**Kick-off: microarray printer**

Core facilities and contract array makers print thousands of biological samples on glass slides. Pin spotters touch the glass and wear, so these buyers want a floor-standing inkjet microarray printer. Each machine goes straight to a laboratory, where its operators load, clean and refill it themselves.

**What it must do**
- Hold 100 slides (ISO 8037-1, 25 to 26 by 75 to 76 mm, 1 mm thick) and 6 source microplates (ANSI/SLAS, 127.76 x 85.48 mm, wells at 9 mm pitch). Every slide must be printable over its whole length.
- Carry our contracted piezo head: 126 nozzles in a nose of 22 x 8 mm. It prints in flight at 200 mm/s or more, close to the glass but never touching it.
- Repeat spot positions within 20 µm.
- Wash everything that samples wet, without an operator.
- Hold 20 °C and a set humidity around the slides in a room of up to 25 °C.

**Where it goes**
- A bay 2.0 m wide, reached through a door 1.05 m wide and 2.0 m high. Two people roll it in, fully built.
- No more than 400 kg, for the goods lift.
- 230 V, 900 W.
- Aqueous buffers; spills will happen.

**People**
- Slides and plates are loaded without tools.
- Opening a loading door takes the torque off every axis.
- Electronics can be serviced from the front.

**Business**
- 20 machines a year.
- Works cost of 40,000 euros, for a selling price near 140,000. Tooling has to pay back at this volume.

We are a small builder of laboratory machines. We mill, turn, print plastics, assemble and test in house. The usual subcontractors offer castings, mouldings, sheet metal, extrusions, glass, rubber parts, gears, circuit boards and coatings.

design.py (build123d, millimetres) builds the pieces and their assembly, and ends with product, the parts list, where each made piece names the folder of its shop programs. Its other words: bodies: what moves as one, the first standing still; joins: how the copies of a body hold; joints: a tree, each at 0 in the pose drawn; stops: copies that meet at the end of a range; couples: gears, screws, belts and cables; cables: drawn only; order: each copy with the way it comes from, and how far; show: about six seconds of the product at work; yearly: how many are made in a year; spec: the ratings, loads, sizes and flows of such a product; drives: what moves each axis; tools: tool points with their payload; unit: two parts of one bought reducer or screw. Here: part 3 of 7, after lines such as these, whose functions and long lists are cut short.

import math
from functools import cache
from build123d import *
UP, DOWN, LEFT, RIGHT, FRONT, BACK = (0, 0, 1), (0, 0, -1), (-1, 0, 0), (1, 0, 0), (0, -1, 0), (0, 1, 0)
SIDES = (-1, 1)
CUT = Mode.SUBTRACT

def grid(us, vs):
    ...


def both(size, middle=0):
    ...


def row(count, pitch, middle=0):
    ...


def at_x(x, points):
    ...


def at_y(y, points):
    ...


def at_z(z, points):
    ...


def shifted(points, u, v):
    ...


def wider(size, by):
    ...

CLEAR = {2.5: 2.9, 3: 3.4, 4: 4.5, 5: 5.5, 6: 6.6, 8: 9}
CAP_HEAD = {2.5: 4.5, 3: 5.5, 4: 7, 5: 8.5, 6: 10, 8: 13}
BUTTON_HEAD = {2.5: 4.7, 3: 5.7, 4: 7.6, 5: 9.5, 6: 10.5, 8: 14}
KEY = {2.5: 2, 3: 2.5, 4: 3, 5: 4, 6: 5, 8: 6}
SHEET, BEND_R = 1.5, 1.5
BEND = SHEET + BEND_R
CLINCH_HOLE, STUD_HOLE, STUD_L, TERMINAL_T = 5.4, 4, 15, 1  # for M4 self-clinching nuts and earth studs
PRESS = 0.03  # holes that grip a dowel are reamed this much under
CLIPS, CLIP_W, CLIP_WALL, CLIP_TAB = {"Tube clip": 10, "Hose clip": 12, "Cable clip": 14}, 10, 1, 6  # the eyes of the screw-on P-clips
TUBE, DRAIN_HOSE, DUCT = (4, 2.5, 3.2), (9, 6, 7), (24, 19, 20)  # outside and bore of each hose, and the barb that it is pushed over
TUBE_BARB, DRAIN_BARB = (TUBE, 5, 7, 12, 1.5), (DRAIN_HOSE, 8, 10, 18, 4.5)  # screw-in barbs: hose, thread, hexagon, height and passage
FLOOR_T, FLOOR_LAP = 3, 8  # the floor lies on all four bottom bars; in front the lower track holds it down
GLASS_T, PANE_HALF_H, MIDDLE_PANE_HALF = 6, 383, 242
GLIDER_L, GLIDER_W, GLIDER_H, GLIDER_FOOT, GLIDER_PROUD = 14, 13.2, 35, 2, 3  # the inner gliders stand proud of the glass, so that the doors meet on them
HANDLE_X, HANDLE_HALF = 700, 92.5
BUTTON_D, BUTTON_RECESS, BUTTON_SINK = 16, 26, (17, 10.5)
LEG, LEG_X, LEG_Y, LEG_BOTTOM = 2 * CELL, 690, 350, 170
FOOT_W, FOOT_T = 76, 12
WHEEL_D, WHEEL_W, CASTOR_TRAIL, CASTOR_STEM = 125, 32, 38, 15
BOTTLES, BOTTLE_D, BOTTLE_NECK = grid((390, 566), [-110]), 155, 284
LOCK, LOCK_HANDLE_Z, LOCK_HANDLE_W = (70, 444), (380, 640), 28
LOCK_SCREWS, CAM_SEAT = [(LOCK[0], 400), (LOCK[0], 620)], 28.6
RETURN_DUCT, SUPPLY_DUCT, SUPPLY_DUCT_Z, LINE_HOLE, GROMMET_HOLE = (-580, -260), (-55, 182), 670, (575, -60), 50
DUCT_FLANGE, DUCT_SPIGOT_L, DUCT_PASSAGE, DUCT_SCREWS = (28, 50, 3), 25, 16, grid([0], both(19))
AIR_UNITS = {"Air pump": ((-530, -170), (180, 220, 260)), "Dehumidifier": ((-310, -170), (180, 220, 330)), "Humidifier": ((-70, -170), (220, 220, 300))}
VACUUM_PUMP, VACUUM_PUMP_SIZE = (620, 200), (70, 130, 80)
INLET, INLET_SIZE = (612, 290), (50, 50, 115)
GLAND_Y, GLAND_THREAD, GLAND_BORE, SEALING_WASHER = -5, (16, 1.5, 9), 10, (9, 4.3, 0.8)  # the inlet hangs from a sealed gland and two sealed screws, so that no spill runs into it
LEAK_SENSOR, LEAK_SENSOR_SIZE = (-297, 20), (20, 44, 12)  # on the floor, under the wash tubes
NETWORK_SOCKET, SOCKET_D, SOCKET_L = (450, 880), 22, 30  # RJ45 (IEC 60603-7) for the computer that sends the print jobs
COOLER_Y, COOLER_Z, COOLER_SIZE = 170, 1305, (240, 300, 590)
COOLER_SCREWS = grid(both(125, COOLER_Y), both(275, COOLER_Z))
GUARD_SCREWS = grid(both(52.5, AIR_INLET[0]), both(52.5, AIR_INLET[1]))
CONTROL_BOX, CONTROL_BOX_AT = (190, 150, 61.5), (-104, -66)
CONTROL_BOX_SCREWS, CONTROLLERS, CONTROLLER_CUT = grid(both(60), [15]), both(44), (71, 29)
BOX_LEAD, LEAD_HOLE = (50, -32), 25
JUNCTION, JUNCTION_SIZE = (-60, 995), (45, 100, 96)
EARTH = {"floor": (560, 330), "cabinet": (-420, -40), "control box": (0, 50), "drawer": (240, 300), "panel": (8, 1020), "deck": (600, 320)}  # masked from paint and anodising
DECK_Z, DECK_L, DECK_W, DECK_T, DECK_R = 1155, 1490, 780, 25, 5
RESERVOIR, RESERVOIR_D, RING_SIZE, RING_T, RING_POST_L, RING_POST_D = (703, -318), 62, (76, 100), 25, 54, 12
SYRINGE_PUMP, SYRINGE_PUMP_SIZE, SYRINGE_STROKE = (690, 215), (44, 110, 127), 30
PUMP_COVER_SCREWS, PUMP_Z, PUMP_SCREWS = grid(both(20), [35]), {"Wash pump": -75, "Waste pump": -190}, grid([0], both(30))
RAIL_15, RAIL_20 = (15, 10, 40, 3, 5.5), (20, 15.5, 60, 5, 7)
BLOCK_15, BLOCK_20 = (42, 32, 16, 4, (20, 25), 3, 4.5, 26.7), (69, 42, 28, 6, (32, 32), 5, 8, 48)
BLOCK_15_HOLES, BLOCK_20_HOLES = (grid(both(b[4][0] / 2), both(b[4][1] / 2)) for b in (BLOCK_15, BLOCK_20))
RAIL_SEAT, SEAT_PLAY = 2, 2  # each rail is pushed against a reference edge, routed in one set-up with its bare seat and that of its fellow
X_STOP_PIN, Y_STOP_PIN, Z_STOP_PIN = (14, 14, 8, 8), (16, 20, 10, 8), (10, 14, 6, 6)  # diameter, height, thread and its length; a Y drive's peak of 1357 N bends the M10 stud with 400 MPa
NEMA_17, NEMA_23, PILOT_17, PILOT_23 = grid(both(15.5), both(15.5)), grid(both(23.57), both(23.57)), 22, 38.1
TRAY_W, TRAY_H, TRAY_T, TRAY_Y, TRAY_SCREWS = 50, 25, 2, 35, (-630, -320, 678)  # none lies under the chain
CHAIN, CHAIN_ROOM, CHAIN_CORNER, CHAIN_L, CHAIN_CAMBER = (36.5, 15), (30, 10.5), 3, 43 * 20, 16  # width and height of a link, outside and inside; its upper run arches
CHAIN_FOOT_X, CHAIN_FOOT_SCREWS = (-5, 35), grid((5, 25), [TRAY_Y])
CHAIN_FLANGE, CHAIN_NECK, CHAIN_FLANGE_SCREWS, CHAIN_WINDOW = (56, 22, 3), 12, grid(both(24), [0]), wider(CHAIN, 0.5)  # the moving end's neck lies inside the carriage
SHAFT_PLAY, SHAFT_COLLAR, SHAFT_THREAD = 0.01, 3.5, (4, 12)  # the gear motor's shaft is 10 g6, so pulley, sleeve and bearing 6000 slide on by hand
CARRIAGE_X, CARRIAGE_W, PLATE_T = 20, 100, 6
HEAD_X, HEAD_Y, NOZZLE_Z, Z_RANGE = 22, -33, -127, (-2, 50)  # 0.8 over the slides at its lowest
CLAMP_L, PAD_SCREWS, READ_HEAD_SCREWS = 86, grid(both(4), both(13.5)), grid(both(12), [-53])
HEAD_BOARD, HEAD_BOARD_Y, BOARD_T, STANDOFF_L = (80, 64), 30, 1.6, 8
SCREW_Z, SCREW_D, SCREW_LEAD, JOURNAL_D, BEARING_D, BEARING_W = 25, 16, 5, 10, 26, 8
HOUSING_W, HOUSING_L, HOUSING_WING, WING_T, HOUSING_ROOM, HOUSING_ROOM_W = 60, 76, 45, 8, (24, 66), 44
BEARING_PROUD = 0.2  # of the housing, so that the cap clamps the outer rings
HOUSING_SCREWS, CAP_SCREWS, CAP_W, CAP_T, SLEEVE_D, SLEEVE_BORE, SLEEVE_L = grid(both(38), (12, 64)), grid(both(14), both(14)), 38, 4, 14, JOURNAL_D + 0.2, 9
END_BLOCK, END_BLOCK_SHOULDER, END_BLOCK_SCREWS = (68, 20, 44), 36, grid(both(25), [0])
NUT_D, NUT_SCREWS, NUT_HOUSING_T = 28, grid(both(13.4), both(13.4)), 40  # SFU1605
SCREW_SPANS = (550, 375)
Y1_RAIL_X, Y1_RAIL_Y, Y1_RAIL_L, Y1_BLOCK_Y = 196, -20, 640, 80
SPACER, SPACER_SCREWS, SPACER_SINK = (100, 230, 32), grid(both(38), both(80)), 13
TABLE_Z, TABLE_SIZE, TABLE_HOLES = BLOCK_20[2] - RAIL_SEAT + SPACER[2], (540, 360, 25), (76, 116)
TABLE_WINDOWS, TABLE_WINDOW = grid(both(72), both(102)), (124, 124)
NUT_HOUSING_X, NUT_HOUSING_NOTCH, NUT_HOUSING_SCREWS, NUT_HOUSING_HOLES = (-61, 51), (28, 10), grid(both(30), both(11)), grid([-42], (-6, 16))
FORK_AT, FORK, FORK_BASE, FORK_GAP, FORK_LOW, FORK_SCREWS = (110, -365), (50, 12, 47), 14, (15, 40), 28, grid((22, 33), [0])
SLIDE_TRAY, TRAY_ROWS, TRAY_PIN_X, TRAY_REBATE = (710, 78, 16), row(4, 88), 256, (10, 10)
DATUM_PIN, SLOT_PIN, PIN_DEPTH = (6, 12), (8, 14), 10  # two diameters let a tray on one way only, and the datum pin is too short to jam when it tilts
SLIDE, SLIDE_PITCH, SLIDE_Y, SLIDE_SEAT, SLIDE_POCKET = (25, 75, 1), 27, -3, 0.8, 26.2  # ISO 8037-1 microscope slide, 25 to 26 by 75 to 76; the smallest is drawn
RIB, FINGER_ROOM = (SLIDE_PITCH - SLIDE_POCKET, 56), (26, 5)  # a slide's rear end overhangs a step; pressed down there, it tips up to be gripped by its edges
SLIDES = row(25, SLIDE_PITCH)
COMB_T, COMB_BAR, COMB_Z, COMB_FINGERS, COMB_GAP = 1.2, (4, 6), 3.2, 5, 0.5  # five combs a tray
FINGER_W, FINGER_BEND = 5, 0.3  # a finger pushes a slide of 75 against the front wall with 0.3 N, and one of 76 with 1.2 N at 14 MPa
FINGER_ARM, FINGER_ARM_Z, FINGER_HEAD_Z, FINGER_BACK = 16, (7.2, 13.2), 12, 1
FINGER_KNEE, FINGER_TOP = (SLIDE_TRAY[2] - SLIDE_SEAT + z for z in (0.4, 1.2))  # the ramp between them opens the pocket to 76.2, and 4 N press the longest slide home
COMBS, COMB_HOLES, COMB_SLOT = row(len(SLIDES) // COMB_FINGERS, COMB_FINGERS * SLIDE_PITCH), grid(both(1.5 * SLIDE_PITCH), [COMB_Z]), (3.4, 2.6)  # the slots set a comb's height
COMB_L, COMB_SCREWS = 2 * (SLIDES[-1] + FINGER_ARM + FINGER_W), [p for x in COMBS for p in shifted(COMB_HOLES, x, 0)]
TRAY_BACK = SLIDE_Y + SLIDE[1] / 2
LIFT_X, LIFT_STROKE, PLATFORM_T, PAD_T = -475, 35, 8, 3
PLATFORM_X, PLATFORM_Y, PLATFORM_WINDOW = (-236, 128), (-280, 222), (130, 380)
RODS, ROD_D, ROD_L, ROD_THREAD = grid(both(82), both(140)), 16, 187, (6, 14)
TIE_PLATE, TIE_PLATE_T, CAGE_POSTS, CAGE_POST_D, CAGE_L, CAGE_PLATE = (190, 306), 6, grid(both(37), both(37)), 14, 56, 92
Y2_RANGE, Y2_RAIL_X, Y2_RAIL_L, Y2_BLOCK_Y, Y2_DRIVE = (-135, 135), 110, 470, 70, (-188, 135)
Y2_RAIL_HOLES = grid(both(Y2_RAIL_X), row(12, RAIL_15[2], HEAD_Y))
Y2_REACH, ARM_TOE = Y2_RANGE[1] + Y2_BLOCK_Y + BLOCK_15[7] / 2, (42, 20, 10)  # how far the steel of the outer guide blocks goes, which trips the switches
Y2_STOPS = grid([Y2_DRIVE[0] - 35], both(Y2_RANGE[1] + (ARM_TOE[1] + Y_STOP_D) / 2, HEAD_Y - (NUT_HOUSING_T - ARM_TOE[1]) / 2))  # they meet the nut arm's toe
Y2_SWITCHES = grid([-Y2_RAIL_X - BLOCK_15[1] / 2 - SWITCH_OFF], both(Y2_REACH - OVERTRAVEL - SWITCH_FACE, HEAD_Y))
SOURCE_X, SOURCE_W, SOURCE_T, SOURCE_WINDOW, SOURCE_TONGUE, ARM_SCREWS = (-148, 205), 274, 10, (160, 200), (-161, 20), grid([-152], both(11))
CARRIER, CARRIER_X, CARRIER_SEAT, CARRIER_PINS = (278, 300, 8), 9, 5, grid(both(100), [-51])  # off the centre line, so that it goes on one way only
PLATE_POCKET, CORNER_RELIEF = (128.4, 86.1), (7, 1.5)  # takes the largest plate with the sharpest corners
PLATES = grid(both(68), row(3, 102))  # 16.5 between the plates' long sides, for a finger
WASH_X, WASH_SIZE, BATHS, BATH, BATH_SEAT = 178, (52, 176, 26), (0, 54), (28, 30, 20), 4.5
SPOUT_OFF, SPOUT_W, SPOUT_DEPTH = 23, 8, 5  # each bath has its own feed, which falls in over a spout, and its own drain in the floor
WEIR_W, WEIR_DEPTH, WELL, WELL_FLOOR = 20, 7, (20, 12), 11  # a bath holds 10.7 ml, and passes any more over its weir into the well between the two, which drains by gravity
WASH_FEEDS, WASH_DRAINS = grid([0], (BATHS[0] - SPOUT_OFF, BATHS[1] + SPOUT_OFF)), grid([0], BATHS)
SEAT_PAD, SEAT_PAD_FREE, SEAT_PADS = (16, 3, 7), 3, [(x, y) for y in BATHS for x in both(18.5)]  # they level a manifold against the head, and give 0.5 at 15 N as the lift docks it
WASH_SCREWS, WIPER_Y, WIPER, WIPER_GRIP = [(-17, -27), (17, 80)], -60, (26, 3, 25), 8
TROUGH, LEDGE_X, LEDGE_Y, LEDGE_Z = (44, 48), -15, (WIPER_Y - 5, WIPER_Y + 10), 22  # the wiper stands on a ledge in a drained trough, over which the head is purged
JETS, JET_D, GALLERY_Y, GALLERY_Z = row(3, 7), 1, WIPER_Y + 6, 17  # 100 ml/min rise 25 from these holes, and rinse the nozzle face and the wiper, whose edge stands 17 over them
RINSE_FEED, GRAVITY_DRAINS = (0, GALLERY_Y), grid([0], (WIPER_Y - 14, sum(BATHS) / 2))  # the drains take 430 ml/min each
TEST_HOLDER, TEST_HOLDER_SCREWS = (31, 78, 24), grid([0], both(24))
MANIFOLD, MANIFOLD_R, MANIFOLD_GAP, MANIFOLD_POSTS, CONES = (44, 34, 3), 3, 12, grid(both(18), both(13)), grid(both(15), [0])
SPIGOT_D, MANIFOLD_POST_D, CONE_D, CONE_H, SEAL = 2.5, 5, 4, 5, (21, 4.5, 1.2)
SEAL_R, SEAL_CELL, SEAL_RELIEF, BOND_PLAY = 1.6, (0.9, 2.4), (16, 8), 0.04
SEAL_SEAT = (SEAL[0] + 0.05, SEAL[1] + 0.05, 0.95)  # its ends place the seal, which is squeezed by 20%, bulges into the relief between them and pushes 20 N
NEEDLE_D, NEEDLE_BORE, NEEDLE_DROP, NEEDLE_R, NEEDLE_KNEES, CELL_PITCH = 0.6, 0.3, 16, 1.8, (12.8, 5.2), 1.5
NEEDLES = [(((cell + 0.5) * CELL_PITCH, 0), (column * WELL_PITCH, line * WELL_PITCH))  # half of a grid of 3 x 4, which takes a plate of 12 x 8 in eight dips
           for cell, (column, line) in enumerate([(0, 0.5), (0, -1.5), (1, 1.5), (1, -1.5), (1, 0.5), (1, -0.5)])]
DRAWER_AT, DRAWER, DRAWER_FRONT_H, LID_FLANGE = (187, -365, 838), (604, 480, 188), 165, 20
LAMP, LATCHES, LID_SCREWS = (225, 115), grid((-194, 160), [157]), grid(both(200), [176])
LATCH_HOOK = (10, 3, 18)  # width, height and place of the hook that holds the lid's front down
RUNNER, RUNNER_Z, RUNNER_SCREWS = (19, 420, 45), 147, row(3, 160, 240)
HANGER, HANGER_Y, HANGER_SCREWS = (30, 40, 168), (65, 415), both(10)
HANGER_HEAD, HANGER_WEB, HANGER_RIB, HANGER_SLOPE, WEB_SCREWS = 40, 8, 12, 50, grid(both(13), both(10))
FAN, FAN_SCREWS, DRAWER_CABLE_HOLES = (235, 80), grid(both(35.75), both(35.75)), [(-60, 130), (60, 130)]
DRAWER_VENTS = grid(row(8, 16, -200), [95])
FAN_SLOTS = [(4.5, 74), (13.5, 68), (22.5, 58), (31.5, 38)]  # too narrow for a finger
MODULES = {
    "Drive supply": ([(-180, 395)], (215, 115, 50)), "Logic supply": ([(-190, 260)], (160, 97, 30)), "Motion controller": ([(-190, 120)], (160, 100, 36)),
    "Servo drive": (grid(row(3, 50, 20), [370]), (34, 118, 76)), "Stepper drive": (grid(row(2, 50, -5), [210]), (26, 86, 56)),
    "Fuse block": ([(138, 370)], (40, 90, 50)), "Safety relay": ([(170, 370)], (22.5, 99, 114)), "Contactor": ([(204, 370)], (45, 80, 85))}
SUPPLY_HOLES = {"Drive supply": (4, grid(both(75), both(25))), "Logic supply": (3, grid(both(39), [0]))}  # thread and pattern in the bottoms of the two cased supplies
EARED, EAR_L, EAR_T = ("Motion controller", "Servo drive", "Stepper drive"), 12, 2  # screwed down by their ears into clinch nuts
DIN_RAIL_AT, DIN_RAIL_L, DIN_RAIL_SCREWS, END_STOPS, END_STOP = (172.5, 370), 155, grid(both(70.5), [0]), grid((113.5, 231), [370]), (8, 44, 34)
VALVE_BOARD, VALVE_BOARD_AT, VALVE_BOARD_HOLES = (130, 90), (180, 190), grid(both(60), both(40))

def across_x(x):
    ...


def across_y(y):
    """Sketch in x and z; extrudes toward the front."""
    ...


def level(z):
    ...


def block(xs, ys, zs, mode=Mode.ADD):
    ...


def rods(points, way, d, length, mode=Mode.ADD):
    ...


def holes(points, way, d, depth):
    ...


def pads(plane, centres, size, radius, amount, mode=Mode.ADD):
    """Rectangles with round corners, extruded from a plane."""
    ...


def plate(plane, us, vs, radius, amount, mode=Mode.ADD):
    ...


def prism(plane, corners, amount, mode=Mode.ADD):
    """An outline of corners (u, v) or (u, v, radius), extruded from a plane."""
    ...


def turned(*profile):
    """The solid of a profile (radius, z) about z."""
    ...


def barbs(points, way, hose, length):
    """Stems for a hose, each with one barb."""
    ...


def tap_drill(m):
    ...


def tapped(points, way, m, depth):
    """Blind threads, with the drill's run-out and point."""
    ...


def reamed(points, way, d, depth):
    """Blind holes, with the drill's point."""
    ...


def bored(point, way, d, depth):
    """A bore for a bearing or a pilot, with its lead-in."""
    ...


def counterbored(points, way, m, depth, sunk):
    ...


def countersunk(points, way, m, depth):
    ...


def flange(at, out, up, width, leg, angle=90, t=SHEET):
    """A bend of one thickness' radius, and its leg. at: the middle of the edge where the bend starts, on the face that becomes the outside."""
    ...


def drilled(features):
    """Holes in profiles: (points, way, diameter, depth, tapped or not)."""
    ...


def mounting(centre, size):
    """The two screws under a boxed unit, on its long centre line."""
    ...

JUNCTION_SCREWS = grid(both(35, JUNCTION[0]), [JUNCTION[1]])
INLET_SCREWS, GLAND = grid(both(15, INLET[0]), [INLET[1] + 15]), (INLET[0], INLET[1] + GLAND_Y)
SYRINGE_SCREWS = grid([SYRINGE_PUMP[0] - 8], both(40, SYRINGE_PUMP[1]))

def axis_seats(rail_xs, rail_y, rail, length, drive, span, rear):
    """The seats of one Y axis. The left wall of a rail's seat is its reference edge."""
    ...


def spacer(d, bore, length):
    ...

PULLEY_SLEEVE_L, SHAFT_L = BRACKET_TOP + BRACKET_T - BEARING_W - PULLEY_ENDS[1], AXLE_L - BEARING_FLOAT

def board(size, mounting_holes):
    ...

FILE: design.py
def make_valve_board():
    return board(VALVE_BOARD, VALVE_BOARD_HOLES)


# ---------------------------------------------------------------- ball screw drives


def make_drive_housing():
    """Fixed bearing at the front, motor at the rear, lock nut and coupling in the open room between."""
    half, axis = HOUSING_W / 2, [(0, SCREW_Z)]
    with BuildPart() as part:
        block(both(half), (BEARING_PROUD, HOUSING_L), both(half, SCREW_Z))
        block(both(HOUSING_WING), (BEARING_PROUD, HOUSING_L), (0, WING_T))
        plate(level(SCREW_Z + half), both(HOUSING_ROOM_W / 2), HOUSING_ROOM, 7, -half - 16, CUT)
        bored((0, BEARING_PROUD, SCREW_Z), BACK, BEARING_D, 2 * BEARING_W - BEARING_PROUD)
        holes(at_y(0, axis), BACK, BEARING_D - 4, HOUSING_ROOM[0])
        bored((0, HOUSING_L, SCREW_Z), FRONT, PILOT_23 + 0.1, 3)
        holes(at_y(HOUSING_L, axis), FRONT, 28, HOUSING_L - HOUSING_ROOM[1])
        tapped(at_y(BEARING_PROUD, shifted(CAP_SCREWS, 0, SCREW_Z)), BACK, 3, 8)
        tapped(at_y(HOUSING_L, shifted(NEMA_23, 0, SCREW_Z)), FRONT, 4, 7)
        holes(at_z(WING_T, HOUSING_SCREWS), DOWN, CLEAR[5], WING_T)
    return part.part


def make_bearing_cap():
    with BuildPart() as part:
        pads(across_y(0), [(0, 0)], (CAP_W, CAP_W), 4, CAP_T)
        holes([(0, 0, 0)], FRONT, BEARING_D - 4, CAP_T)
        holes(at_y(0, CAP_SCREWS), FRONT, CLEAR[3], CAP_T)
    return part.part


def make_sleeve():
    return spacer(SLEEVE_D, SLEEVE_BORE, SLEEVE_L)


def make_end_block():
    """The floating bearing slides in its bore."""
    w, t, h = END_BLOCK
    shoulder = END_BLOCK_SHOULDER
    with BuildPart() as part:
        prism(across_y(t / 2), [(-w / 2, -RAIL_SEAT), (w / 2, -RAIL_SEAT), (w / 2, shoulder), (17, shoulder, 4), (17, h, 2), (-17, h, 2), (-17, shoulder, 4), (-w / 2, shoulder)], t)
        bored((0, t / 2, SCREW_Z), FRONT, BEARING_D, t)
        holes(at_z(shoulder, END_BLOCK_SCREWS), DOWN, CLEAR[5], shoulder + RAIL_SEAT)
    return part.part


def nut_seat():
    bored((0, -NUT_HOUSING_T / 2, 0), BACK, NUT_D + 0.1, NUT_HOUSING_T)
    tapped(at_y(-NUT_HOUSING_T / 2, NUT_SCREWS), BACK, 5, 12)


def make_nut_housing():
    """Its origin is on the screw's axis; the notch passes over the limit switches."""
    (x0, x1), (nw, nh), low, top = NUT_HOUSING_X, NUT_HOUSING_NOTCH, 3 - SCREW_Z, TABLE_Z - SCREW_Z
    with BuildPart() as part:
        prism(across_y(NUT_HOUSING_T / 2), [(x0, top), (x0, low + nh), (x0 + nw, low + nh, 6.5), (x0 + nw, low), (x1, low), (x1, top)], NUT_HOUSING_T)
        nut_seat()
        tapped(at_z(top, NUT_HOUSING_SCREWS), DOWN, 6, 14)
        holes(at_y(-NUT_HOUSING_T / 2, NUT_HOUSING_HOLES), BACK, CLEAR[8], NUT_HOUSING_T)
    return part.part


ARM_Z, ARM_T = BLOCK_15[2] - RAIL_SEAT + SOURCE_T - SCREW_Z, 12


def make_nut_arm():
    """Carries the source table's ball nut and reaches over the table's edge; its toe meets the stops."""
    half, low, reach, (toe, toe_l, toe_h) = 24, 3 - SCREW_Z, ARM_SCREWS[0][0] - Y2_DRIVE[0], ARM_TOE
    with BuildPart() as part:
        prism(across_y(NUT_HOUSING_T / 2), [(-toe, low), (half - 6, low), (half - 6, ARM_Z, 6.5), (reach + 10, ARM_Z), (reach + 10, ARM_Z + ARM_T), (half + 2, ARM_Z + ARM_T, 7), (half - 7, -low), (-half, -low),
                                            (-half, low + toe_h, 7), (-toe, low + toe_h)], NUT_HOUSING_T)
        block((-toe, -half), (toe_l - NUT_HOUSING_T / 2, NUT_HOUSING_T / 2), both(low), CUT)
        nut_seat()
        holes(at_z(ARM_Z, shifted(ARM_SCREWS, -Y2_DRIVE[0], 0)), UP, CLEAR[5], ARM_T)
    return part.part


def make_cable_fork():
    """Stands beside the end block, for the lead of an option on the slide table."""
    (w, t, h), (left, right) = FORK, FORK_GAP
    with BuildPart() as part:
        prism(across_y(t / 2), [(0, 0), (w, 0), (w, h, 1), (right, h, 1), (right, FORK_BASE, 2), (left, FORK_BASE, 2), (left, FORK_LOW, 1), (0, FORK_LOW, 1)], t)
        holes(at_z(0, FORK_SCREWS), UP, CLEAR[4], FORK_BASE)
    return part.part


# ---------------------------------------------------------------- slide table

SPACER_BLOCK_SCREWS = [(v, y + u) for y in both(Y1_BLOCK_Y) for u, v in BLOCK_20_HOLES]
TABLE_SCREWS = [(x + u, v) for x in both(Y1_RAIL_X) for u, v in SPACER_SCREWS] + NUT_HOUSING_SCREWS
DATUM_PINS, SLOT_PINS = (grid([x], TRAY_ROWS) for x in both(TRAY_PIN_X))


def make_table_spacer():
    with BuildPart() as part:
        pads(level(0), [(0, 0)], SPACER, 2, SPACER[2])
        pads(level(0), [(0, 0)], (64, 96), 10, SPACER[2], CUT)
        counterbored(at_z(SPACER[2], SPACER_BLOCK_SCREWS), DOWN, 5, SPACER[2], SPACER_SINK)
        tapped(at_z(SPACER[2], SPACER_SCREWS), DOWN, 6, 14)
    return part.part


def make_slide_table():
    t = TABLE_SIZE[2]
    with BuildPart() as part:
        pads(level(0), [(0, 0)], TABLE_SIZE, 4, t)
        pads(level(0), TABLE_WINDOWS, TABLE_WINDOW, 15, t, CUT)
        pads(level(0), grid(both(Y1_RAIL_X - 10), [0]), (90, 110), 15, t, CUT)
        counterbored(at_z(t, TABLE_SCREWS), DOWN, 6, t, 7)
        for points, (d, _) in ((DATUM_PINS, DATUM_PIN), (SLOT_PINS, SLOT_PIN)):
            reamed(at_z(t, points), DOWN, d - PRESS, PIN_DEPTH + 0.5)
        reamed(at_y(-TABLE_SIZE[1] / 2, grid(TABLE_HOLES, [t / 2])), BACK, 7, 10)
    return part.part


def make_slide_tray():
    """Slides lie between ribs in one shallow seat and overhang its rear edge; a hole and a slot drop over the table's pins."""
    length, width, t = SLIDE_TRAY
    across = (TRAY_BACK - width, TRAY_BACK)
    with BuildPart() as part:
        block(both(length / 2), across, (0, t))
        block(both(length / 2), both(SLIDE[1] / 2, SLIDE_Y), (t - SLIDE_SEAT, t), CUT)
        pads(level(t), grid(row(len(SLIDES) + 1, SLIDE_PITCH), [SLIDE_Y]), RIB, 0, -SLIDE_SEAT)
        for s in SIDES:
            block((s * length / 2, s * (length / 2 - TRAY_REBATE[0])), across, (0, TRAY_REBATE[1]), CUT)
        pads(level(0), grid(row(3, 160), [-7]), (140, 56), 10, t - 6, CUT)
        plate(level(t), both(COMB_L / 2 - 2), (FINGER_ROOM[0], width), 4.5, -FINGER_ROOM[1], CUT)
        reamed([(-TRAY_PIN_X, 0, 0)], UP, DATUM_PIN[0] + 0.1, 8)
        pads(level(0), [(TRAY_PIN_X, 0)], (14, SLOT_PIN[0] + 0.1), SLOT_PIN[0], 8, CUT)
        tapped(at_y(TRAY_BACK, COMB_SCREWS), FRONT, 2.5, 7)
    return part.part


def make_spring_comb():
    """Lies flat, with y up the tray's rear face and z toward the slides. Each finger is cranked for length; its head has a ramp that leads a slide in, and a round back."""
    half, (low, high), root, face = FINGER_W / 2, FINGER_ARM_Z, -FINGER_ARM - FINGER_W, COMB_T + FINGER_BEND
    fingers = row(COMB_FINGERS, SLIDE_PITCH)
    head = [(FINGER_HEAD_Z, 0), (high, -FINGER_BACK), (FINGER_TOP, -FINGER_BACK, 0.8), (FINGER_TOP, 0), (FINGER_KNEE, face), (high, face), (FINGER_HEAD_Z, COMB_T)]
    with BuildPart() as part:
        with BuildSketch():
            with Locations((fingers[0] + root, COMB_Z)):
                Rectangle(COMB_FINGERS * SLIDE_PITCH - COMB_GAP, COMB_BAR[1], align=(Align.MIN, Align.CENTER))
            with Locations(*grid(fingers, [0])):
                Polygon((root, COMB_Z), (-FINGER_ARM, COMB_Z), (-FINGER_ARM, low), (half, low), (half, high), (root, high), align=None)
            with Locations(*grid([x - FINGER_ARM for x in fingers], [(COMB_Z + COMB_BAR[1] / 2 + low) / 2])):
                Circle((low - COMB_Z - COMB_BAR[1] / 2) / 2, mode=CUT)
            with Locations(*COMB_HOLES):
                SlotOverall(*COMB_SLOT, mode=CUT)
        extrude(amount=COMB_T)
        for x in fingers:
            prism(across_x(x - half), head, FINGER_W)
    return part.part


def make_comb_bar():
    """Clamps the roots of the comb's fingers."""
    t, h = COMB_BAR
    with BuildPart() as part:
        block(both(COMB_L / 2), both(t / 2), both(h / 2))
        holes(at_y(-t / 2, shifted(COMB_SCREWS, 0, -COMB_Z)), BACK, CLEAR[2.5], t)
    return part.part


def make_test_holder():
    t = TEST_HOLDER[2]
    with BuildPart() as part:
        pads(level(0), [(0, 0)], TEST_HOLDER, 2, t)
        block(both(SLIDE_POCKET / 2), both(TEST_HOLDER[1] / 2), (t - SLIDE_SEAT, t), CUT)
        counterbored(at_z(t - SLIDE_SEAT, TEST_HOLDER_SCREWS), DOWN, 4, t - SLIDE_SEAT, 6.2)
    return part.part


# ---------------------------------------------------------------- source lift and table

SOURCE_SCREWS = [(x + v, y + u) for x, y in grid(both(Y2_RAIL_X), both(Y2_BLOCK_Y)) for u, v in BLOCK_15_HOLES]

def make_platform():
    x, y = Y2_DRIVE
    with BuildPart() as part:
        plate(level(0), PLATFORM_X, PLATFORM_Y, 6, -PLATFORM_T)
        pads(level(0), [(0, HEAD_Y)], PLATFORM_WINDOW, 15, -PLATFORM_T, CUT)
        axis_seats(both(Y2_RAIL_X), HEAD_Y, RAIL_15, Y2_RAIL_L, Y2_DRIVE, SCREW_SPANS[1], PLATFORM_Y[1] + 10)
        countersunk(at_z(0, RODS), DOWN, 6, PLATFORM_T)
        for points, m in ((Y2_RAIL_HOLES + Y2_SWITCHES, 3), (Y2_STOPS, Y_STOP_PIN[2]), (shifted(HOUSING_SCREWS, x, y) + shifted(END_BLOCK_SCREWS, x, y - SCREW_SPANS[1]), 5)):
            holes(at_z(0, points), DOWN, m, PLATFORM_T)
    return part.part


def make_lift_rod():
    r = ROD_D / 2 - 0.01
    with BuildPart() as part:
        add(turned((0, 0), (r - 0.8, 0), (r, 0.8), (r, ROD_L - 0.8), (r - 0.8, ROD_L), (0, ROD_L)))
        tapped([(0, 0, 0)], UP, *ROD_THREAD)
        tapped([(0, 0, ROD_L)], DOWN, *ROD_THREAD)
    return part.part


def make_tie_plate():
    with BuildPart() as part:
        pads(level(0), [(0, 0)], TIE_PLATE, 12, -TIE_PLATE_T)
        pads(level(0), grid([0], both(95)), (124, 70), 12, -TIE_PLATE_T, CUT)
        for points, d in ((RODS, CLEAR[6]), ([(0, 0)], PILOT_23 + 0.4), (NEMA_23, 4), (CAGE_POSTS, 5)):
            holes(at_z(0, points), DOWN, d, TIE_PLATE_T)
    return part.part


def make_cage_post():
    return spacer(CAGE_POST_D, CLEAR[5], CAGE_L)


def make_cage_plate():
    """Guards the lift motor's encoder."""
    with BuildPart() as part:
        pads(level(0), [(0, 0)], (CAGE_PLATE, CAGE_PLATE), 8, -FLOOR_T)
        holes(at_z(0, CAGE_POSTS), DOWN, CLEAR[5], FLOOR_T)
    return part.part


def make_source_table():
    with BuildPart() as part:
        (x0, x1), y, (tip, half) = SOURCE_X, SOURCE_W / 2, SOURCE_TONGUE
        prism(level(0), [(x0, -y, 4), (x1, -y, 4), (x1, y, 4), (x0, y, 4), (x0, half, 7), (tip, half, 3), (tip, -half, 3), (x0, -half, 7)], SOURCE_T)
        pads(level(0), [(0, 0)], SOURCE_WINDOW, 15, SOURCE_T, CUT)
        plate(level(0), both(7, WASH_X), (GRAVITY_DRAINS[0][1] - 8, WASH_FEEDS[-1][1] + 6), 4.5, SOURCE_T, CUT)  # for the wash station's barbs
        counterbored(at_z(SOURCE_T, SOURCE_SCREWS), DOWN, 3, SOURCE_T, 3.5)
        for points, d in ((ARM_SCREWS, 5), (shifted(WASH_SCREWS, WASH_X, 0), 4), (shifted(CARRIER_PINS, CARRIER_X, 0), 6 - PRESS)):
            holes(at_z(0, points), UP, d, SOURCE_T)
    return part.part


def make_plate_carrier():
    t, (relief, inset) = CARRIER[2], CORNER_RELIEF
    corners = grid(*(both(size / 2 - inset) for size in PLATE_POCKET))
    with BuildPart() as part:
        pads(level(0), [(0, 0)], CARRIER, 4, t)
        pads(level(t), PLATES, PLATE_POCKET, 0, CARRIER_SEAT - t, CUT)
        holes(at_z(t, [p for centre in PLATES for p in shifted(corners, *centre)]), DOWN, relief, t - CARRIER_SEAT)
        pads(level(0), PLATES, (108, 66), 10, t, CUT)
        holes(at_z(0, CARRIER_PINS[:1]), UP, 6.1, t)
        pads(level(0), CARRIER_PINS[1:], (10, 6.1), 3.05, t, CUT)
    return part.part


GALLERY_MOUTH = (WASH_SIZE[0] / 2, GALLERY_Y, GALLERY_Z)
RINSE_HOLES = [([GALLERY_MOUTH], LEFT, 5, 6, WASH_SIZE[0] / 2 - JETS[0] + JET_D), (at_z(0, [RINSE_FEED]), UP, 5, 7, GALLERY_Z - 1)]  # points, way, thread, its depth and the drill's
JET_HOLES = [(at_z(LEDGE_Z, grid(JETS, [GALLERY_Y])), DOWN, JET_D, LEDGE_Z - GALLERY_Z, False)]


def make_wash_station(rinse=True):
    """Two separate baths park and rinse the manifolds, and overflow into the well between them. The slots grip the seat pads and the nozzle wiper."""
    t, right, (front, back), (near, far) = WASH_SIZE[2], TROUGH[0] / 2, both(TROUGH[1] / 2, WIPER_Y), LEDGE_Y
    with BuildPart() as part:
        pads(level(0), [(0, 0)], WASH_SIZE, 3, t)
        pads(level(t), WASH_DRAINS, wider(MANIFOLD, 0.4), MANIFOLD_R + 0.2, -BATH_SEAT, CUT)
        pads(level(t), WASH_DRAINS, BATH, 4, -BATH[2], CUT)
        pads(level(t), WASH_FEEDS, (SPOUT_W, SPOUT_W), 3.2, -SPOUT_DEPTH, CUT)
        plate(level(t), both(SPOUT_W / 2), [y for _, y in WASH_FEEDS], 0, -SPOUT_DEPTH, CUT)
        plate(level(t), both(WEIR_W / 2), BATHS, 0, -WEIR_DEPTH, CUT)
        pads(level(t), GRAVITY_DRAINS[1:], WELL, 4, WELL_FLOOR - t, CUT)
        pads(level(t), [(0, WIPER_Y)], TROUGH, 3.2, LEDGE_Z - t, CUT)
        prism(level(WELL_FLOOR), [(-right, front, 3.2), (right, front, 3.2), (right, near, 3.2), (LEDGE_X, near, 2), (LEDGE_X, far, 2), (right, far, 3.2), (right, back, 3.2), (-right, back, 3.2)], t, CUT)
        pads(level(t - BATH_SEAT), SEAT_PADS, (SEAT_PAD[1] - 0.3, SEAT_PAD[0]), SEAT_PAD[1], SEAT_PAD_FREE - SEAT_PAD[2], CUT)
        pads(level(LEDGE_Z), [(0, WIPER_Y)], (WIPER[0], WIPER[1] - 0.3), WIPER[1], -WIPER_GRIP, CUT)
        counterbored(at_z(t, WASH_SCREWS), DOWN, 4, t, 8)
        holes(at_z(0, WASH_FEEDS + WASH_DRAINS), UP, 5, t - BATH[2])
        holes(at_z(0, WASH_FEEDS), UP, tap_drill(5), t)
        holes(at_z(0, GRAVITY_DRAINS), UP, DRAIN_BARB[1], WELL_FLOOR)
        if rinse:
            for points, way, m, threaded, depth in RINSE_HOLES:
                holes(points, way, m, threaded)
                reamed(points, way, tap_drill(m), depth)
            drilled(JET_HOLES)
    return part.part


def rubber_strip(length, t, height):
    with BuildPart() as part:
        pads(across_y(t / 2), [(0, height / 2)], (length, height), 1, t)
    return part.part


def make_wiper():
    return rubber_strip(*WIPER)


def make_seat_pad():
    return rubber_strip(*SEAT_PAD)


def needle_points(end):
    return [(s * n[end][0], s * n[end][1]) for n in NEEDLES for s in SIDES]


def make_manifold_plate(upper):
    """The upper plate takes the capillaries in one line, the lower one at the wells' pitch."""
    t = MANIFOLD[2]
    with BuildPart() as part:
        pads(level(0), [(0, 0)], MANIFOLD, MANIFOLD_R, t)
        if upper:
            for size in (SEAL_SEAT, SEAL_RELIEF):
                pads(level(t), [(0, 0)], size, SEAL_R, -SEAL_SEAT[2], CUT)
        holes(at_z(0, MANIFOLD_POSTS + CONES * upper), UP, SPIGOT_D, t)
        holes(at_z(0, needle_points(0 if upper else 1)), UP, NEEDLE_D + 0.05, t)
    return part.part


def make_manifold_post():
    pin, r, reach = (SPIGOT_D - BOND_PLAY) / 2, MANIFOLD_POST_D / 2, MANIFOLD[2] - 0.3
    half = [(0, -reach), (pin - 0.2, -reach), (pin, 0.3 - reach), (pin, 0), (r, 0)]
    with BuildPart() as part:
        add(turned(*half, *[(a, MANIFOLD_GAP - z) for a, z in reversed(half)]))
    return part.part


def make_cone():
    pin, reach = (SPIGOT_D - BOND_PLAY) / 2, MANIFOLD[2] - 0.3
    with BuildPart() as part:
        add(turned((0, -reach), (pin - 0.2, -reach), (pin, 0.3 - reach), (pin, 0), (CONE_D / 2, 0), (CONE_D / 2, 2), (0.6, CONE_H), (0, CONE_H)))
    return part.part


MANIFOLD_H = 2 * MANIFOLD[2] + MANIFOLD_GAP
NEEDLE_TOP = MANIFOLD_H - SEAL_SEAT[2]


def needle_path(k):
    offset = math.dist(*NEEDLES[k])
    return [(0, 0, NEEDLE_TOP), (0, 0, NEEDLE_KNEES[0]), (offset, 0, NEEDLE_KNEES[1]), (offset, 0, -NEEDLE_DROP)]


def make_capillary(k):
    with BuildPart() as part:
        with BuildLine():
            FilletPolyline(*needle_path(k), radius=NEEDLE_R)
        with BuildSketch(level(NEEDLE_TOP)):
            Circle(NEEDLE_D / 2)
            Circle(NEEDLE_BORE / 2, mode=CUT)
        sweep()
    return part.part


def make_face_seal():
    """One cell for each capillary. It is cut from self-adhesive sheet, and peels out to be renewed."""
    with BuildPart() as part:
        pads(level(0), [(0, 0)], SEAL, SEAL_R, SEAL[2])
        pads(level(0), needle_points(0), SEAL_CELL, SEAL_CELL[0], SEAL[2], CUT)
    return part.part


# ---------------------------------------------------------------- electronics drawer


def ear_holes(size):
    """One in each ear of a narrow case, two in that of a wide one."""
    long, short = max(size[:2]), min(size[:2])
    along, across = both((long + EAR_L) / 2), both(short / 2 - 10) if short > 60 else [0]
    return grid(along, across) if size[0] > size[1] else grid(across, along)


MODULE_SCREWS = [p for name in EARED for centre in MODULES[name][0] for p in shifted(ear_holes(MODULES[name][1]), *centre)]
SUPPLY_SCREWS = {name: shifted(pattern, *MODULES[name][0][0]) for name, (_, pattern) in SUPPLY_HOLES.items()}
FLOOR_NUTS = MODULE_SCREWS + shifted(DIN_RAIL_SCREWS, *DIN_RAIL_AT)


def make_drawer():
    w, d, h = DRAWER
    with BuildPart() as part:
        block(both(w / 2 - BEND), (BEND, d - BEND), (0, SHEET))
        for s in SIDES:
            flange((s * (w / 2 - BEND), d / 2, 0), (s, 0, 0), UP, d - 2 * BEND, h - BEND)
        flange((0, BEND, 0), FRONT, UP, w - 2 * BEND, DRAWER_FRONT_H - BEND)
        flange((0, d - BEND, 0), BACK, UP, w - 2 * BEND, h - 2 * BEND)
        holes(at_z(0, FLOOR_NUTS), UP, CLINCH_HOLE, SHEET)
        for name, (m, _) in SUPPLY_HOLES.items():
            holes(at_z(0, SUPPLY_SCREWS[name]), UP, CLEAR[m], SHEET)
        holes(at_z(0, shifted(VALVE_BOARD_HOLES, *VALVE_BOARD_AT)), UP, CLEAR[3], SHEET)
        holes(at_x(-w / 2, grid(RUNNER_SCREWS, [RUNNER_Z])), RIGHT, CLEAR[4], w)
        holes(at_y(0, [LAMP]), BACK, BUTTON_D + 0.4, SHEET)
        holes(at_y(0, LATCHES), BACK, CLEAR[3], SHEET)
        for points, size in ((LID_SCREWS, CLINCH_HOLE), (DRAWER_CABLE_HOLES, GROMMET_HOLE), (shifted(FAN_SCREWS, *FAN), CLEAR[4])):
            holes(at_y(d, points), FRONT, size, SHEET)
        pads(across_y(d), DRAWER_VENTS, (6, 70), 3, SHEET, CUT)
        for offset, length in FAN_SLOTS:
            pads(across_y(d), grid(both(offset, FAN[0]), FAN[1:]), (6, length), 3, SHEET, CUT)
        holes(at_z(0, [EARTH["drawer"]]), UP, STUD_HOLE, SHEET)
    return part.part


def make_drawer_lid():
    w, d, h = DRAWER
    with BuildPart() as part:
        block(both(w / 2), (BEND, d - BEND_R), (h, h + SHEET))
        flange((0, BEND, h + SHEET), FRONT, DOWN, w - 2 * BEND, LID_FLANGE - BEND)
        flange((0, d - BEND_R, h + SHEET), BACK, DOWN, w, LID_FLANGE + 2 - BEND)
        holes(at_y(d, LID_SCREWS), BACK, CLEAR[4] + 0.5, SHEET)
        pads(across_y(SHEET), shifted(LATCHES, 0, LATCH_HOOK[2]), (LATCH_HOOK[0] + 2, LATCH_HOOK[1] + 1), 1, SHEET, CUT)
        holes(at_z(h, [EARTH["drawer"]]), UP, STUD_HOLE, SHEET)
    return part.part


HANGER_SIDE_SCREWS = shifted(WEB_SCREWS, 0, DRAWER_AT[2] + RUNNER_Z - DECK_Z + DECK_T)


def make_hanger():
    """A web for the runner on its -x side, stiffened by a rib that tapers toward the foot."""
    w, d, h = HANGER
    web = HANGER_WEB - w / 2
    with BuildPart() as part:
        prism(across_y(d / 2), [(-w / 2, 0), (-w / 2, -h), (web, -h), (w / 2, HANGER_SLOPE - h), (w / 2, 0)], d)
        for s in SIDES:
            prism(across_y(s * d / 2), [(web, -HANGER_HEAD, 7), (web, -h), (w, -h), (w, -HANGER_HEAD)], s * (d - HANGER_RIB) / 2, CUT)
        tapped(at_z(0, grid([0], HANGER_SCREWS)), DOWN, 6, 14)
        holes(at_x(-w / 2, HANGER_SIDE_SCREWS), RIGHT, CLEAR[5], HANGER_WEB)
    return part.part


# ---------------------------------------------------------------- bought parts

GUIDE_TAPS = lambda size, pattern: [(at_z(size[2], pattern), DOWN, size[5], size[6])]
BOXED_TAPS = lambda size: [(at_z(0, mounting((0, 0), size)), UP, 4, 9)]
BRACKET_TAPS = [(at_y(0, grid([0], both(10))), FRONT, 3, 7)]
TAPS = {  # tapped holes of bought units: points, way, thread, depth
    **{name: GUIDE_TAPS(BLOCK_15, BLOCK_15_HOLES) for name in ("X block", "Z block", "Y2 block")},
    "Y1 block": GUIDE_TAPS(BLOCK_20, BLOCK_20_HOLES),
    **{name: BOXED_TAPS(size) for name, (_, size) in AIR_UNITS.items()},
    **{name: [(at_z(0, pattern), UP, m, 6)] for name, (m, pattern) in SUPPLY_HOLES.items()},
    "Vacuum pump": BOXED_TAPS(VACUUM_PUMP_SIZE), "Leak sensor": BOXED_TAPS(LEAK_SENSOR_SIZE),
    **{name: BRACKET_TAPS for name in ("Solenoid valve", "Pressure switch", "Line filter")},
    **{name: [(at_y(0, PUMP_SCREWS), BACK, 4, 9)] for name in PUMP_Z},
    "Mains inlet": [(at_z(0, shifted(INLET_SCREWS, -INLET[0], -INLET[1])), DOWN, 4, 9)],
    "Cooler": [(at_x(0, shifted(COOLER_SCREWS, -COOLER_Y, -COOLER_Z)), LEFT, 6, 14), (at_x(0, shifted(GUARD_SCREWS, -COOLER_Y, -COOLER_Z)), LEFT, 4, 12),
               (at_z(-COOLER_SIZE[2] / 2, shifted(CONTROL_BOX_SCREWS, *CONTROL_BOX_AT)), UP, 4, 9)],
    "Junction box": [(at_x(0, shifted(JUNCTION_SCREWS, -JUNCTION[0], -JUNCTION[1])), RIGHT, 4, 9)],
    "Humidity sensor": [([(0, 0, 0)], FRONT, 4, 9)],
    "Door handle": [(at_y(0, grid([0], both(HANDLE_HALF))), FRONT, 6, 12)],
    "Lock handle": [(at_y(0, shifted(LOCK_SCREWS, -LOCK[0], -LOCK[1])), FRONT, 4, 7)],
    "Lock barrel": [([(0, CAM_SEAT + 3, 0)], FRONT, 6, 12)],
    "Syringe pump": [(at_z(0, shifted(SYRINGE_SCREWS, -SYRINGE_PUMP[0], -SYRINGE_PUMP[1])), UP, 4, 12)],
    "Drive pulley": [([(0, -12, -19)], BACK, 4, 7.5)],
    "X motor shaft": [([(0, 0, SHAFT_L)], DOWN, *SHAFT_THREAD)],
    "Z motor": [(at_z(0, NEMA_17), UP, 3, 5)],
    "Z nut": [(at_z(0, grid(both(8), [0])), UP, 3, 4)],
    "Read head": [(at_y(0, grid([x for x, _ in READ_HEAD_SCREWS], [0])), BACK, 3, 7)],
    "Head board standoff": [([(0, 0, STANDOFF_L)], DOWN, 3, 6)],
    "Valve board standoff": [([(0, 0, 0)], UP, 3, 12)],
    "Inner runner": [(at_x(0, grid([y - DRAWER[1] / 2 for y in RUNNER_SCREWS], [0])), RIGHT, 4, 8)],
    "Outer runner": [(at_x(RUNNER[0], [p for y in HANGER_Y for p in shifted(WEB_SCREWS, y - DRAWER[1] / 2, 0)]), LEFT, 5, 7)],
    "Lid latch": [([(0, 0, 0)], FRONT, 3, 6)],
    "Fan": [(at_y(0, FAN_SCREWS), FRONT, 4, 10)],
}


def own_threads(name):
    for points, way, m, depth in TAPS[name]:
        holes(points, way, m, depth)


def hexagon(plane, across_flats, amount, mode=Mode.ADD):
    with BuildSketch(plane) as sketch:
        RegularPolygon(across_flats / 2, 6, major_radius=False)
    extrude(sketch.sketch, amount, mode=mode)


@cache
def make_screw(spec):
    standard, size = spec.split()
    m, length = (float(v) for v in size[1:].split("x"))
    r, tip, key = m / 2, min(0.12 * m, 0.6), KEY[m]
    shank = [(0, -length), (r - tip, -length), (r, tip - length)]
    if standard == "ISO4762":
        head, top = CAP_HEAD[m] / 2, m
        outline = [(r, 0), (head, 0), (head, 0.9 * m), (0.9 * head, m)]
    elif standard == "ISO7380":
        head, top, key = BUTTON_HEAD[m] / 2, 0.55 * m, 0.63 * m
        outline = [(r, 0), (head, 0), (head, 0.15 * top), (0.85 * head, 0.55 * top), (0.45 * head, top)]
    elif standard == "ISO10642":
        top, key, outline = 0, 0.63 * m, [(r, -0.62 * m), (1.12 * m, 0)]
    else:
        top, key, outline = 0, 0.5 * m, [(r, 0)]
    with BuildPart() as part:
        add(turned(*shank, *outline, (0, top)))
        if standard == "ISO4017":
            hexagon(level(0), CAP_HEAD[m], 0.66 * m)
        else:
            hexagon(level(top), key, -0.4 * m, CUT)
    return part.part


def make_nut(m, across_flats, height):
    with BuildPart() as part:
        hexagon(level(0), across_flats, height)
        holes([(0, 0, 0)], UP, m, height)
    return part.part


def make_locking_nut(m, across_flats, height, overall):
    """ISO 10511, with its nylon insert in the collar."""
    with BuildPart() as part:
        add(make_nut(m, across_flats, height))
        add(turned((m / 2, height), (0.47 * across_flats, height), (0.4 * across_flats, overall), (m / 2, overall)))
    return part.part


def ring(d, bore, length):
    with BuildPart() as part:
        rods([(0, 0, 0)], UP, d, length)
        holes([(0, 0, 0)], UP, bore, length)
    return part.part


def solid_of(*outline):
    with BuildPart() as part:
        add(turned(*outline))
    return part.part


def make_dowel(d, length):
    return solid_of((0, 0), (0.4 * d, 0), (d / 2, 0.1 * d), (d / 2, length - 0.1 * d), (0.4 * d, length), (0, length))


def make_rubber_foot(d, height):
    return solid_of((0, -height), (0.42 * d, -height), (d / 2, 0), (0, 0))


def make_clinch_nut():
    return solid_of((2, -0.9), (2.7, -0.9), (2.7, 0), (3.95, 0), (3.95, 2), (2, 2))


def make_earth_stud():
    """Self-clinching; its head lies flush in the sheet."""
    r = STUD_HOLE / 2
    return solid_of((0, 0), (r, 0), (r, STUD_L - 0.4), (r - 0.4, STUD_L), (0, STUD_L))


def make_grommet(sheet, hole=GROMMET_HOLE):
    r = hole / 2
    return solid_of((r - 3, -3), (r + 1, -3), (r + 3, 0), (r, 0), (r, sheet), (r + 3, sheet), (r + 1, sheet + 3), (r - 3, sheet + 3))


def make_snap_bushing(sheet, hole=LEAD_HOLE, wall=2):
    r, nose = hole / 2, sheet + 1.5 * wall
    return solid_of((r - wall, -2), (r + 1, -2), (r + 2, 0), (r, 0), (r, sheet), (r + 0.5, sheet), (r - 0.5, nose), (r - wall, nose))


def make_cheek_grommet():
    with BuildPart() as part:
        pads(level(0), [(0, 0)], CHAIN_WINDOW, CHAIN_CORNER + 0.25, PLATE_T)
        for z, lip in ((0, -2), (PLATE_T, 2)):
            pads(level(z), [(0, 0)], wider(CHAIN_WINDOW, 3), CHAIN_CORNER + 1.75, lip)
        pads(level(-2), [(0, 0)], wider(CHAIN_WINDOW, -6), 2, PLATE_T + 4, CUT)
    return part.part


def make_gland():
    """z = 0 on its sealing face."""
    r, bore = GLAND_THREAD[0] / 2, GLAND_BORE / 2
    with BuildPart() as part:
        add(turned((0, -8), (r, -8), (r, 0), (7.6, 0), (7.6, 5.5), (10.6, 5.5), (10.6, 19), (7.6, 25), (0, 25)))
        hexagon(level(0), 19, 3.5)
        holes([(0, 0, -8)], UP, 2 * bore, 33)
    return part.part


def make_loom_gland():
    """Its rubber inserts, which grip the cables one by one, are left out"""
    r = GROMMET_HOLE / 2
    return solid_of((r - 3, -4), (r + 4, -4), (r + 5, 0), (r, 0), (r, SHEET), (r + 0.8, SHEET), (r - 1, SHEET + 6), (r - 3, SHEET + 6))


def make_clip(name):
    """z = 0 on the face that it is screwed to; the eye runs along y."""
    r = CLIPS[name] / 2 + CLIP_WALL
    eye = [(CLIP_TAB + r, -CLIP_W / 2, r)]
    with BuildPart() as part:
        block((-CLIP_TAB, CLIP_TAB + r), both(CLIP_W / 2), (0, 2 * CLIP_WALL))
        rods(eye, BACK, 2 * r, CLIP_W)
        holes(eye, BACK, CLIPS[name], CLIP_W)
        holes([(0, 0, 0)], UP, CLEAR[4], 2 * CLIP_WALL)
    return part.part


def make_chain_foot():
    """The chain's fixed end; z = 0 on the tray's floor. The lines are tied to it."""
    floor = (CHAIN[1] - CHAIN_ROOM[1]) / 2
    with BuildPart() as part:
        block(CHAIN_FOOT_X, both(CHAIN[0] / 2, TRAY_Y), (0, CHAIN[1]))
        block(CHAIN_FOOT_X, both(CHAIN_ROOM[0] / 2, TRAY_Y), (floor, CHAIN[1]), CUT)
        countersunk(at_z(floor, CHAIN_FOOT_SCREWS), DOWN, 3, floor)
    return part.part


def make_chain_flange():
    """The chain's moving end; x = 0 on the cheek. The lines are tied to it."""
    with BuildPart() as part:
        pads(across_x(0), [(0, 0)], CHAIN_FLANGE, 3, CHAIN_FLANGE[2])
        pads(across_x(0), [(0, 0)], CHAIN, CHAIN_CORNER, -CHAIN_NECK)
        pads(across_x(-CHAIN_NECK), [(0, 0)], CHAIN_ROOM, 1, CHAIN_NECK + CHAIN_FLANGE[2], CUT)
        holes(at_x(0, CHAIN_FLANGE_SCREWS), RIGHT, CLEAR[3], CHAIN_FLANGE[2])
    return part.part


def make_o_ring(land, radius, cord):
    """Stretched round an oblong land."""
    with BuildPart() as part:
        with BuildSketch(mode=Mode.PRIVATE) as course:
            RectangleRounded(*wider(land, cord), radius + cord / 2)
        path = course.sketch.wire()
        with BuildSketch(Plane(path @ 0, z_dir=path % 0)):
            Circle(cord / 2)
        sweep(path=path)
    return part.part


def make_network_socket():
    """A feed-through with a jack at each end; z = 0 on the panel's outer face."""
    r = SOCKET_D / 2
    with BuildPart() as part:
        add(turned((0, -SOCKET_L), (r, -SOCKET_L), (r, 0), (r + 3, 0), (r + 3, 2), (r + 2, 3), (0, 3)))
        pads(level(3), [(0, 0)], (11.9, 8.3), 0, -14, CUT)
    return part.part


def make_stop_pin(d, height, m, stud):
    with BuildPart() as part:
        add(turned((0, -stud), (m / 2, -stud), (m / 2, 0), (d / 2, 0), (d / 2, height - 1), (d / 2 - 1, height), (0, height)))
        hexagon(level(height), m / 2 + 1, -3, CUT)
    return part.part


def make_hose_barb(hose, m, across_flats, height, passage):
    with BuildPart() as part:
        rods([(0, 0, 0)], DOWN, m, m)
        hexagon(level(0), across_flats, 4)
        barbs([(0, 0, 4)], UP, hose, height - 4)
        holes([(0, 0, -m)], UP, passage, m + height)
    return part.part


def make_blanking_plug():
    with BuildPart() as part:
        add(turned((0, -4), (2.5, -4), (2.5, 0), (3.5, 0), (3.5, 2.5), (0, 2.5)))
        hexagon(level(2.5), 2.5, -2, CUT)
    return part.part


def make_duct_spigot():
    """z = 0 on the deck's underside."""
    t = DUCT_FLANGE[2]
    with BuildPart() as part:
        pads(level(0), [(0, 0)], DUCT_FLANGE, 8, -t)
        barbs([(0, 0, -t)], DOWN, DUCT, DUCT_SPIGOT_L)
        holes([(0, 0, 0)], DOWN, DUCT_PASSAGE, t + DUCT_SPIGOT_L)
        holes(at_z(0, DUCT_SCREWS), DOWN, CLEAR[4], t)
    return part.part


def make_small_switch():
    with BuildPart() as part:
        plate(level(0), (-6, 17), both(4), 1, 8)
        holes([(0, 0, 0)], UP, CLEAR[3], 8)
    return part.part


def make_standoff(name):
    with BuildPart() as part:
        hexagon(level(0), 5.5, STANDOFF_L if name.startswith("Head") else 12)
        if name.startswith("Head"):
            rods([(0, 0, 0)], DOWN, 3, 6)
        own_threads(name)
    return part.part


CASTOR_TOP, AXLE = LEG_BOTTOM - FOOT_T, (CASTOR_TRAIL, WHEEL_D / 2)


def make_castor_mount():
    with BuildPart() as part:
        add(turned((0, -18), (10, -18), (10, -15.05), (7, -15.05), (7, -7), (6, -7), (6, CASTOR_STEM), (0, CASTOR_STEM)))
        hexagon(level(-7), 56, 7)
    return part.part


def make_castor_fork():
    top, half = CASTOR_TOP - 7, WHEEL_W / 2 + 0.5
    with BuildPart() as part:
        rods([(0, 0, top)], DOWN, 68, 8)
        for y in (-half, half + 3.5):
            prism(across_y(y), [(-28, top - 4), (-24, top - 45, 30), (AXLE[0] - 4, AXLE[1] - 20, 10), (AXLE[0] + 18, AXLE[1] - 4, 10), (36, top - 4)], 3.5)
        prism(across_y(half + 3.5), [(24, top - 2), (60, top - 7), (92, top - 27), (114, top - 29), (114, top - 35), (88, top - 35), (58, top - 20), (24, top - 14)], 2 * half + 7)  # brake pedal
        rods([(AXLE[0], -half - 9, AXLE[1])], BACK, 12, 2 * half + 18)
        holes([(0, 0, top)], DOWN, 14.1, 8)
    return part.part


def make_castor_wheel():
    r, w = WHEEL_D / 2, WHEEL_W / 2
    half = [(6.05, w), (14, w), (16, w - 5), (r - 20, w - 5), (r - 17, w), (r - 6, w), (r - 2, w - 3), (r, w - 9)]
    return solid_of(*half, *[(a, -z) for a, z in reversed(half)])


def make_bottle(d, neck, shoulder, height):
    """Wide-mouth laboratory bottle."""
    with BuildPart() as part:
        for wall, mode in ((0, Mode.ADD), (2, CUT)):
            with BuildSketch(Plane.XZ):
                with BuildLine():
                    FilletPolyline((0, wall), (d / 2 - wall, wall), (d / 2 - wall, shoulder - 0.06 * d - wall), (neck / 2 - 3 * wall, shoulder - wall), radius=0.13 * d - wall)
                    Polyline((neck / 2 - 3 * wall, shoulder - wall), (neck / 2 - 3 * wall, height), (0, height), (0, wall))
                make_face()
            revolve(axis=Axis.Z, mode=mode)
    return part.part


def make_bottle_cap(d, neck, skirt, hose=None):
    """Ribbed closure with two tube ports, and one for a hose between them; the ports' play vents the bottle. z = 0 on the bottle's rim."""
    with BuildPart() as part:
        add(turned((neck / 2, -skirt), (d / 2, -skirt), (d / 2, 0), (d / 2 - 5, 8), (0, 8), (0, 0), (neck / 2, 0)))
        holes([(d / 2 * math.cos(k * math.pi / 12), d / 2 * math.sin(k * math.pi / 12), 3 - skirt) for k in range(24)], UP, d / 20, skirt + 8)
        rods(at_z(0, grid(both(d / 6), [0])), UP, 10, 22)
        holes(at_z(0, grid(both(d / 6), [0])), UP, TUBE[0] + 1, 22)
        if hose:
            holes([(0, 0, 0)], UP, hose[0] + 0.5, 8)
    return part.part


BOTTLE, SMALL_BOTTLE = (BOTTLE_D, 83, 256, BOTTLE_NECK + 20), (RESERVOIR_D, 44, 86, 108)


def make_pane(half_width, handle=None):
    with BuildPart() as part:
        pads(across_y(GLASS_T / 2), [(0, 0)], (2 * half_width, 2 * PANE_HALF_H), 2, GLASS_T)
        if handle:
            holes(at_y(-GLASS_T, grid([handle], both(HANDLE_HALF))), BACK, 8, 2 * GLASS_T)
    return part.part

def make_glider():
    with BuildPart() as part:
        pads(across_y(GLIDER_W / 2), [(0, GLIDER_H / 2)], (GLIDER_L, GLIDER_H), 1, GLIDER_W)
        block(both(GLIDER_L), both(GLASS_T / 2), (GLIDER_FOOT, GLIDER_H), CUT)
    return part.part
